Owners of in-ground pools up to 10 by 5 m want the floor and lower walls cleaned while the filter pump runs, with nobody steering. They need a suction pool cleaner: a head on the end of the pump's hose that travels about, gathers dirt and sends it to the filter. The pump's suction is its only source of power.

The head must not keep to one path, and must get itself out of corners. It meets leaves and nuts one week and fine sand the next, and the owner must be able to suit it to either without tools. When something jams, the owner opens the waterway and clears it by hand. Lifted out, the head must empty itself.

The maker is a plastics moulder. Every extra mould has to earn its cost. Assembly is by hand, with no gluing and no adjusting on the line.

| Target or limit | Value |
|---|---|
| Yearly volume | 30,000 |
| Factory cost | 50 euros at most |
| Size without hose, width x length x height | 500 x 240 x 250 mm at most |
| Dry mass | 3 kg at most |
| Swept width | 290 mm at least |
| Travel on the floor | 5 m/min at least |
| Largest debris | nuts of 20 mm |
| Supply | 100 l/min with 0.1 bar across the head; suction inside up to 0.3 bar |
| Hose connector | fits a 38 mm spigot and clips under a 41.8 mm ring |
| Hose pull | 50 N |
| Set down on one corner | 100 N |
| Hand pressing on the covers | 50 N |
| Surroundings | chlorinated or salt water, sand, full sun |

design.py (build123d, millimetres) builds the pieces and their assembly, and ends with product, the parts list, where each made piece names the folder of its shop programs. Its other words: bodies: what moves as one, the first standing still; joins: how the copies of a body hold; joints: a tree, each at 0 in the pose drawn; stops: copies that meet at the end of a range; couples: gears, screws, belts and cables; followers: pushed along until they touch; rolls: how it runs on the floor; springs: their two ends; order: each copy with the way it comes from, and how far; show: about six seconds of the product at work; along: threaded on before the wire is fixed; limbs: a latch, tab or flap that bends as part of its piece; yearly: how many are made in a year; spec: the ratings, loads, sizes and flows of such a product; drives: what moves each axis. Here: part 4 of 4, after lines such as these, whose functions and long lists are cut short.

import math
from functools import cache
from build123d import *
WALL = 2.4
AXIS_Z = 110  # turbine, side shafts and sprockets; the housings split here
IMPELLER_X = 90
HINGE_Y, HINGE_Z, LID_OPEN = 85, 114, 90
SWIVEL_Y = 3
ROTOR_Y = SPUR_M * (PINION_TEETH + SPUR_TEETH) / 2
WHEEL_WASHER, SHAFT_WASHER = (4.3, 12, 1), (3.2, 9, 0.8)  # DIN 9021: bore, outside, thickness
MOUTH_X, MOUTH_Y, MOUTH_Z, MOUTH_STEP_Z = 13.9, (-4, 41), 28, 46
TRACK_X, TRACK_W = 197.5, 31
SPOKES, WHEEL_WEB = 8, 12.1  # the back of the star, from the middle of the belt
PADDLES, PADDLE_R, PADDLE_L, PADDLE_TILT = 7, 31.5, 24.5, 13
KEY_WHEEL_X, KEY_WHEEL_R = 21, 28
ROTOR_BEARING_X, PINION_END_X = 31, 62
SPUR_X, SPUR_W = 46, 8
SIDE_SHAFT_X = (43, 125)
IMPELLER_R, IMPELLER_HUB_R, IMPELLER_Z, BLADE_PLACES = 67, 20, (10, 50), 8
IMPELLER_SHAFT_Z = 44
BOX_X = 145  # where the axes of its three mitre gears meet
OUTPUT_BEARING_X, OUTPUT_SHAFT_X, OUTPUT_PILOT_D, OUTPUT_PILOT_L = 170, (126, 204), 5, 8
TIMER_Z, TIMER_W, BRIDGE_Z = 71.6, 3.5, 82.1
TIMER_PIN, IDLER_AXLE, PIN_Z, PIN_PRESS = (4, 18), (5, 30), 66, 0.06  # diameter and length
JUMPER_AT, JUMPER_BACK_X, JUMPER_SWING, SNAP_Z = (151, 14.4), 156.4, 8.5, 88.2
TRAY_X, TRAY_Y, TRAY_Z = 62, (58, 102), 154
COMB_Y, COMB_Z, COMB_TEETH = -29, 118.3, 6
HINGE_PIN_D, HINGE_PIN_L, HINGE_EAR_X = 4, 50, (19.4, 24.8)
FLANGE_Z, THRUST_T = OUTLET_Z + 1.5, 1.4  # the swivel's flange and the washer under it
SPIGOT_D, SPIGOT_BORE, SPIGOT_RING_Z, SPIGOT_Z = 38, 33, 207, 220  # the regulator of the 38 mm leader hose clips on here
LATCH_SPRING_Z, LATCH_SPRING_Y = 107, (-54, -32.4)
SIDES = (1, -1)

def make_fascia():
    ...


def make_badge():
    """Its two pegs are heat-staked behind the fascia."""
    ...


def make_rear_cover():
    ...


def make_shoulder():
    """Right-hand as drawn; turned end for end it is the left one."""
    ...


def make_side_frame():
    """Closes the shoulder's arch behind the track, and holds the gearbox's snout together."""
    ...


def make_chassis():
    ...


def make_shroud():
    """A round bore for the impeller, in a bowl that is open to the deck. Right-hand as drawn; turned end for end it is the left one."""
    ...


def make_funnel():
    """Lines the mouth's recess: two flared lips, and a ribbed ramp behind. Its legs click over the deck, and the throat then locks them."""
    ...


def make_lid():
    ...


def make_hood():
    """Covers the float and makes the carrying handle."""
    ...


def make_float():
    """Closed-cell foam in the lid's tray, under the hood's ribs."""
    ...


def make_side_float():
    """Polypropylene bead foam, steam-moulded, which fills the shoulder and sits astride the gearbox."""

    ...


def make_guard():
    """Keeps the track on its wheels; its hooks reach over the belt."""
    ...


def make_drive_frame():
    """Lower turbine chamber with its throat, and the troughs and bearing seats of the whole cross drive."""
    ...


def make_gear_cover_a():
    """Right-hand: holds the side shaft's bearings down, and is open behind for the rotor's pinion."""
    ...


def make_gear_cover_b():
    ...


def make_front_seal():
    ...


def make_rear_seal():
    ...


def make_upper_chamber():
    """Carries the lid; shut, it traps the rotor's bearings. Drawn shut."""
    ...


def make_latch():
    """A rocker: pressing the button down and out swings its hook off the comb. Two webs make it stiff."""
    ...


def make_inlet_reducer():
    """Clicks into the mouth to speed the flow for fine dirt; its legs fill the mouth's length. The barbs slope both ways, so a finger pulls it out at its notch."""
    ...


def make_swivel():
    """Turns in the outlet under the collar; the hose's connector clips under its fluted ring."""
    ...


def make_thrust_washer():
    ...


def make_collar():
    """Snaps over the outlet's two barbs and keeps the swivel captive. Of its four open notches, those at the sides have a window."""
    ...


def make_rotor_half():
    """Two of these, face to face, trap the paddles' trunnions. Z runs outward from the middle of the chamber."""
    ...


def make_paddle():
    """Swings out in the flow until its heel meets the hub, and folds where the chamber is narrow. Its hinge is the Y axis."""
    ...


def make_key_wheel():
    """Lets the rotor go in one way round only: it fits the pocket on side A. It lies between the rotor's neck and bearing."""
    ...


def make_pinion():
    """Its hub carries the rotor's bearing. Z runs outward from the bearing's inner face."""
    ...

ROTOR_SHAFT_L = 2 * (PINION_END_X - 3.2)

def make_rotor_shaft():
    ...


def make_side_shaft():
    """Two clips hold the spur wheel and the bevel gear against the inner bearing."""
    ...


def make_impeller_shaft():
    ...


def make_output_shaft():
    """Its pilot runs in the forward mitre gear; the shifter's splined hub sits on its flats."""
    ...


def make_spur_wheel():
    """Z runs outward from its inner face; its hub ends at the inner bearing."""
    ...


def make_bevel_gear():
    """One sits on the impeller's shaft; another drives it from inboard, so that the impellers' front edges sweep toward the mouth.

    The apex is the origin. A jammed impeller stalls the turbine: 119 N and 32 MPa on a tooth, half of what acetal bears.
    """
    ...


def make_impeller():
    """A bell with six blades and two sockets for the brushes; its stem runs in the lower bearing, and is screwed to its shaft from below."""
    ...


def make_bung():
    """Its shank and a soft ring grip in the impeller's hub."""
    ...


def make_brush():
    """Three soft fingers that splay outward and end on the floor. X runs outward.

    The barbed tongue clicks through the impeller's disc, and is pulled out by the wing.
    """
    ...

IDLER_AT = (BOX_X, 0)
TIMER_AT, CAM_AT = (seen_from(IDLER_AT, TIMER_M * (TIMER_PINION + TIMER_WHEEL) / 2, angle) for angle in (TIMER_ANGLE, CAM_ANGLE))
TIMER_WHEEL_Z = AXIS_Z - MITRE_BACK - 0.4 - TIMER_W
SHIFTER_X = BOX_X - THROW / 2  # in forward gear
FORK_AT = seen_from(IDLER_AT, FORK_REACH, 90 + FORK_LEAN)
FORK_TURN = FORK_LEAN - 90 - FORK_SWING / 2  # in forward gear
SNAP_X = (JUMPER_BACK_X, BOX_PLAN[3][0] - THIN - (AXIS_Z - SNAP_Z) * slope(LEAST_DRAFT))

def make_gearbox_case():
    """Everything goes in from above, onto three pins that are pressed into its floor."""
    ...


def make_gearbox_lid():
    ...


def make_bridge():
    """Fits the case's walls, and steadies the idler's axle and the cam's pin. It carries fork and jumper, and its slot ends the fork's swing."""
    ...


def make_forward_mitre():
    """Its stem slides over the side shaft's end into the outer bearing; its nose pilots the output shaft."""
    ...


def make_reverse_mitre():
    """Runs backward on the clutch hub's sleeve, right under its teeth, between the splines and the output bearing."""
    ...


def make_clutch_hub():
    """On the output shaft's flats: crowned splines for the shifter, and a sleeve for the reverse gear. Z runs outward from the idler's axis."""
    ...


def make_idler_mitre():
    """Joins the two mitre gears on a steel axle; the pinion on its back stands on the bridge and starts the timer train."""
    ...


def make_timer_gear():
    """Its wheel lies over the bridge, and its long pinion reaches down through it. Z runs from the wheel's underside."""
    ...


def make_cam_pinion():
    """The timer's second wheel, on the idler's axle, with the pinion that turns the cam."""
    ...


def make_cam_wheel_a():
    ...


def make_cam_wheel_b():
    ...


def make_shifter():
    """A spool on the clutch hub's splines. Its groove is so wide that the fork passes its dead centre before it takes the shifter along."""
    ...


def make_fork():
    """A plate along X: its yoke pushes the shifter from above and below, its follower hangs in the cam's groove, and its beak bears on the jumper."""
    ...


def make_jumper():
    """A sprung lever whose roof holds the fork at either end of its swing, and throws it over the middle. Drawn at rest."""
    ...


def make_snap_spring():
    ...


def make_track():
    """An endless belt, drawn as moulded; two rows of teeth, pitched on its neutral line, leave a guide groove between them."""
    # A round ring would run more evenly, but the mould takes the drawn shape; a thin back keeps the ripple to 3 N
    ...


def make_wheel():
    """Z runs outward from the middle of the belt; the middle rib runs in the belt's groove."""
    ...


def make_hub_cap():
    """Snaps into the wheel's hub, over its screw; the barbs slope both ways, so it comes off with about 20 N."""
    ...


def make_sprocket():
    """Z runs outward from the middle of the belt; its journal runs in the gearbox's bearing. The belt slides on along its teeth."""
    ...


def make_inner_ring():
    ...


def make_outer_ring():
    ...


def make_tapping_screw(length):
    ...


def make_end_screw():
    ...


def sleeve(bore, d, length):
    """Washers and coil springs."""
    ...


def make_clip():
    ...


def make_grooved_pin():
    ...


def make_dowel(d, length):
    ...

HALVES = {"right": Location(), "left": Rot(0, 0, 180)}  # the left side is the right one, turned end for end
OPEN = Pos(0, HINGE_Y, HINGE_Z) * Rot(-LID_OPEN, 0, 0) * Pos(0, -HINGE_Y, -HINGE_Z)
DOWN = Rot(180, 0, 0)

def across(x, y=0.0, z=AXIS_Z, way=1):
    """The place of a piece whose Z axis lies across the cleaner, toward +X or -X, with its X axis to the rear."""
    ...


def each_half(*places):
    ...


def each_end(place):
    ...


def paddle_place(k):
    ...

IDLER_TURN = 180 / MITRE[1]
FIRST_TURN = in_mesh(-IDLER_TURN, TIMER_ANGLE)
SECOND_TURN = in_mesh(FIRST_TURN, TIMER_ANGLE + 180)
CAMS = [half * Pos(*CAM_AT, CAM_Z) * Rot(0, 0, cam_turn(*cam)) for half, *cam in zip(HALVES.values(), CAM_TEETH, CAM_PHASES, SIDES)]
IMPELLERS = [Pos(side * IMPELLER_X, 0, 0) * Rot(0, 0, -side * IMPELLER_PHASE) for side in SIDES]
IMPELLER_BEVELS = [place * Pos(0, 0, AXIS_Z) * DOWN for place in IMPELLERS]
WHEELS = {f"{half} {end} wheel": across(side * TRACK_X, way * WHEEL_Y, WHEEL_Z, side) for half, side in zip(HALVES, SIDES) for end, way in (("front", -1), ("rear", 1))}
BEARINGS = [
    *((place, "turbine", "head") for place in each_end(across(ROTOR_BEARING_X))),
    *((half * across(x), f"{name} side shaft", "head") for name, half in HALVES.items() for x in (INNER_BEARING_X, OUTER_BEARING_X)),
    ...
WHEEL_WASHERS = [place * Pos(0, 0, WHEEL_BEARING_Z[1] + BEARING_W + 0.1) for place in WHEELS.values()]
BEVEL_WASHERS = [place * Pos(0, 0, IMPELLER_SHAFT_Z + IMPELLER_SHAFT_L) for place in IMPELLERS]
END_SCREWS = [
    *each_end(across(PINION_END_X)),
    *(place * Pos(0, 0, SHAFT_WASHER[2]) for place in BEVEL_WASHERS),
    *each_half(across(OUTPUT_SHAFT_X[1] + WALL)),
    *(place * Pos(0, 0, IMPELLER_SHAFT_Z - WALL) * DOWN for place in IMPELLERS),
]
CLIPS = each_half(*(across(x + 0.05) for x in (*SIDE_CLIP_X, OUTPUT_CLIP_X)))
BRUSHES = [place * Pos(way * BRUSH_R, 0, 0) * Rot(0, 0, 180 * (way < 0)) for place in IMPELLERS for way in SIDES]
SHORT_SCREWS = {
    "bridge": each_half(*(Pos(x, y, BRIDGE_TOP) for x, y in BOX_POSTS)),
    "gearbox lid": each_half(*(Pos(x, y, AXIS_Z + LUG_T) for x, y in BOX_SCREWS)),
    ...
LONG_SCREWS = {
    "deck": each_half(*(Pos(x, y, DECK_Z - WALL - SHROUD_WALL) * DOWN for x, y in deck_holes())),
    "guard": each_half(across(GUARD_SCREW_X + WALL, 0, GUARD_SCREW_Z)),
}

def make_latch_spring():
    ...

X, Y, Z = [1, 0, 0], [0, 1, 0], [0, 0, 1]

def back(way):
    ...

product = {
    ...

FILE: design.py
    "spec": {
        "grams": 2500,
        "loads": [
            {"joint": "turbine", "newton_metres": 0.32},
            {"joint": "right track", "newton_metres": 0.4},
            {"on": "Swivel-1", "newtons": 50, "way": Y},
            {"on": "Latch-1", "newtons": 40, "way": Z, "at": [0, COMB_Y + 1, COMB_Z + 0.5]},  # the hook's share of it when shut
            {"on": "Wheel-1", "newtons": 100, "way": Z},  # set down hard on one corner
            {"on": "Fascia-1", "newtons": 50, "way": Y},
            {"on": "Shoulder-1", "newtons": 50, "way": back(Z)},
        ],
        # The pump sucks: the passage lies up to 0.3 bar under the pool's pressure, not over it
        "flows": [{"of": "water", "bar": 0.3, "in": [0, MOUTH_Y[1] - 7, MOUTH_Z + 4], "out": [0, SWIVEL_Y, SPIGOT_Z - 6], "open": {"lid": LID_OPEN}, "bore": 12}],
    },
}

if __name__ == "__main__":
    def copies(piece, places):
        return [place * piece for place in places]

    assembly = Compound(children=[
        make_chassis(),  # Chassis-1
        make_drive_frame(),  # Drive frame-1
        make_gear_cover_a(),  # Gear cover A-1
        make_gear_cover_b(),  # Gear cover B-1
        make_fascia(),  # Fascia-1
        make_badge(),  # Badge-1
        make_rear_cover(),  # Rear cover-1
        make_funnel(),  # Funnel-1
        make_inlet_reducer(),  # Inlet reducer-1
        make_latch(),  # Latch-1
        Pos(0, LATCH_SPRING_Y[0], LATCH_SPRING_Z) * Rot(-90, 0, 0) * make_latch_spring(),  # Latch spring-1
        *copies(make_side_float(), HALVES.values()),  # Side float
        *copies(make_shoulder(), HALVES.values()),  # Shoulder
        *copies(make_side_frame(), HALVES.values()),  # Side frame
        *copies(make_shroud(), HALVES.values()),  # Shroud
        *copies(make_guard(), HALVES.values()),  # Guard
        *copies(make_track(), each_half(Pos(TRACK_X, 0, 0))),  # Track
        *copies(make_wheel(), WHEELS.values()),  # Wheel
        *copies(make_hub_cap(), [place * Rot(0, 0, 180 / SPOKES) for place in WHEELS.values()]),  # Hub cap
        across(-ROTOR_SHAFT_L / 2, ROTOR_Y) * make_rotor_shaft(),  # Rotor shaft-1
        *copies(make_rotor_half(), [across(0, ROTOR_Y, way=side) for side in SIDES]),  # Rotor half
        *copies(make_paddle(), map(paddle_place, range(PADDLES))),  # Paddle
        across(KEY_WHEEL_X, ROTOR_Y) * make_key_wheel(),  # Key wheel-1
        *copies(make_pinion(), each_end(across(ROTOR_BEARING_X))),  # Pinion
        *copies(make_side_shaft(), each_half(across(SIDE_SHAFT_X[0]))),  # Side shaft
        *copies(make_spur_wheel(), each_half(across(SPUR_X))),  # Spur wheel
        *copies(make_bevel_gear(), [*each_half(across(IMPELLER_X, way=-1)), *IMPELLER_BEVELS]),  # Bevel gear
        *copies(make_impeller_shaft(), [place * Pos(0, 0, IMPELLER_SHAFT_Z) for place in IMPELLERS]),  # Impeller shaft
        *copies(make_impeller(), IMPELLERS),  # Impeller
        *copies(make_brush(), BRUSHES),  # Brush
        *copies(make_bung(), [place * Pos(0, 0, IMPELLER_Z[0]) for place in IMPELLERS]),  # Bung
        *copies(make_gearbox_case(), HALVES.values()),  # Gearbox case
        *copies(make_gearbox_lid(), HALVES.values()),  # Gearbox lid
        *copies(make_bridge(), HALVES.values()),  # Bridge
        *copies(make_forward_mitre(), each_half(across(BOX_X, way=-1))),  # Forward mitre
        *copies(make_reverse_mitre(), each_half(across(BOX_X))),  # Reverse mitre
        *copies(make_idler_mitre(), each_half(Pos(BOX_X, 0, AXIS_Z) * DOWN * Rot(0, 0, IDLER_TURN))),  # Idler mitre
        *copies(make_timer_gear(), each_half(Pos(*TIMER_AT, TIMER_WHEEL_Z) * Rot(0, 0, FIRST_TURN))),  # Timer gear
        *copies(make_cam_pinion(), each_half(Pos(*IDLER_AT, TIMER_Z) * Rot(0, 0, SECOND_TURN))),  # Cam pinion
        CAMS[0] * make_cam_wheel_a(),  # Cam wheel A-1
        CAMS[1] * make_cam_wheel_b(),  # Cam wheel B-1
        *copies(make_dowel(*TIMER_PIN), each_half(Pos(*TIMER_AT, PIN_Z), Pos(*CAM_AT, PIN_Z))),  # Timer pin
        *copies(make_dowel(*IDLER_AXLE), each_half(Pos(*IDLER_AT, PIN_Z))),  # Idler axle
        *copies(make_clutch_hub(), each_half(across(BOX_X))),  # Clutch hub
        *copies(make_shifter(), each_half(across(SHIFTER_X))),  # Shifter
        *copies(make_fork(), each_half(Pos(*FORK_AT, 0) * Rot(0, 0, FORK_TURN))),  # Fork
        *copies(make_jumper(), HALVES.values()),  # Jumper
        *copies(make_snap_spring(), each_half(across(SNAP_X[0], FORK_AT[1], SNAP_Z))),  # Snap spring
        *copies(make_output_shaft(), each_half(across(OUTPUT_SHAFT_X[0]))),  # Output shaft
        *copies(make_clip(), CLIPS),  # Clip
        *copies(make_sprocket(), each_half(across(TRACK_X))),  # Sprocket
        OPEN * make_upper_chamber(),  # Upper chamber-1
        OPEN * make_front_seal(),  # Front seal-1
        OPEN * make_rear_seal(),  # Rear seal-1
        OPEN * make_lid(),  # Lid-1
        OPEN * make_hood(),  # Hood-1
        OPEN * Pos(0, sum(TRAY_Y) / 2, TRAY_Z + WALL) * make_float(),  # Float-1
        OPEN * Pos(0, SWIVEL_Y, FLANGE_Z - THRUST_T) * make_thrust_washer(),  # Thrust washer-1
        OPEN * Pos(0, SWIVEL_Y, 0) * make_swivel(),  # Swivel-1
        OPEN * Pos(0, SWIVEL_Y, 0) * make_collar(),  # Collar-1
        across(-HINGE_PIN_L / 2, HINGE_Y, HINGE_Z) * make_grooved_pin(),  # Hinge pin-1
        *copies(make_inner_ring(), [place for place, *_ in BEARINGS]),  # Inner ring
        *copies(make_outer_ring(), [place for place, *_ in BEARINGS]),  # Outer ring
        *copies(sleeve(*WHEEL_WASHER), WHEEL_WASHERS),  # Washer
        *copies(sleeve(*SHAFT_WASHER), BEVEL_WASHERS),  # Small washer
        *copies(make_end_screw(), END_SCREWS),  # End screw
        *copies(make_tapping_screw(13), sum(SHORT_SCREWS.values(), [])),  # Short screw
        *copies(make_tapping_screw(16), sum(LONG_SCREWS.values(), [])),  # Long screw
    ])
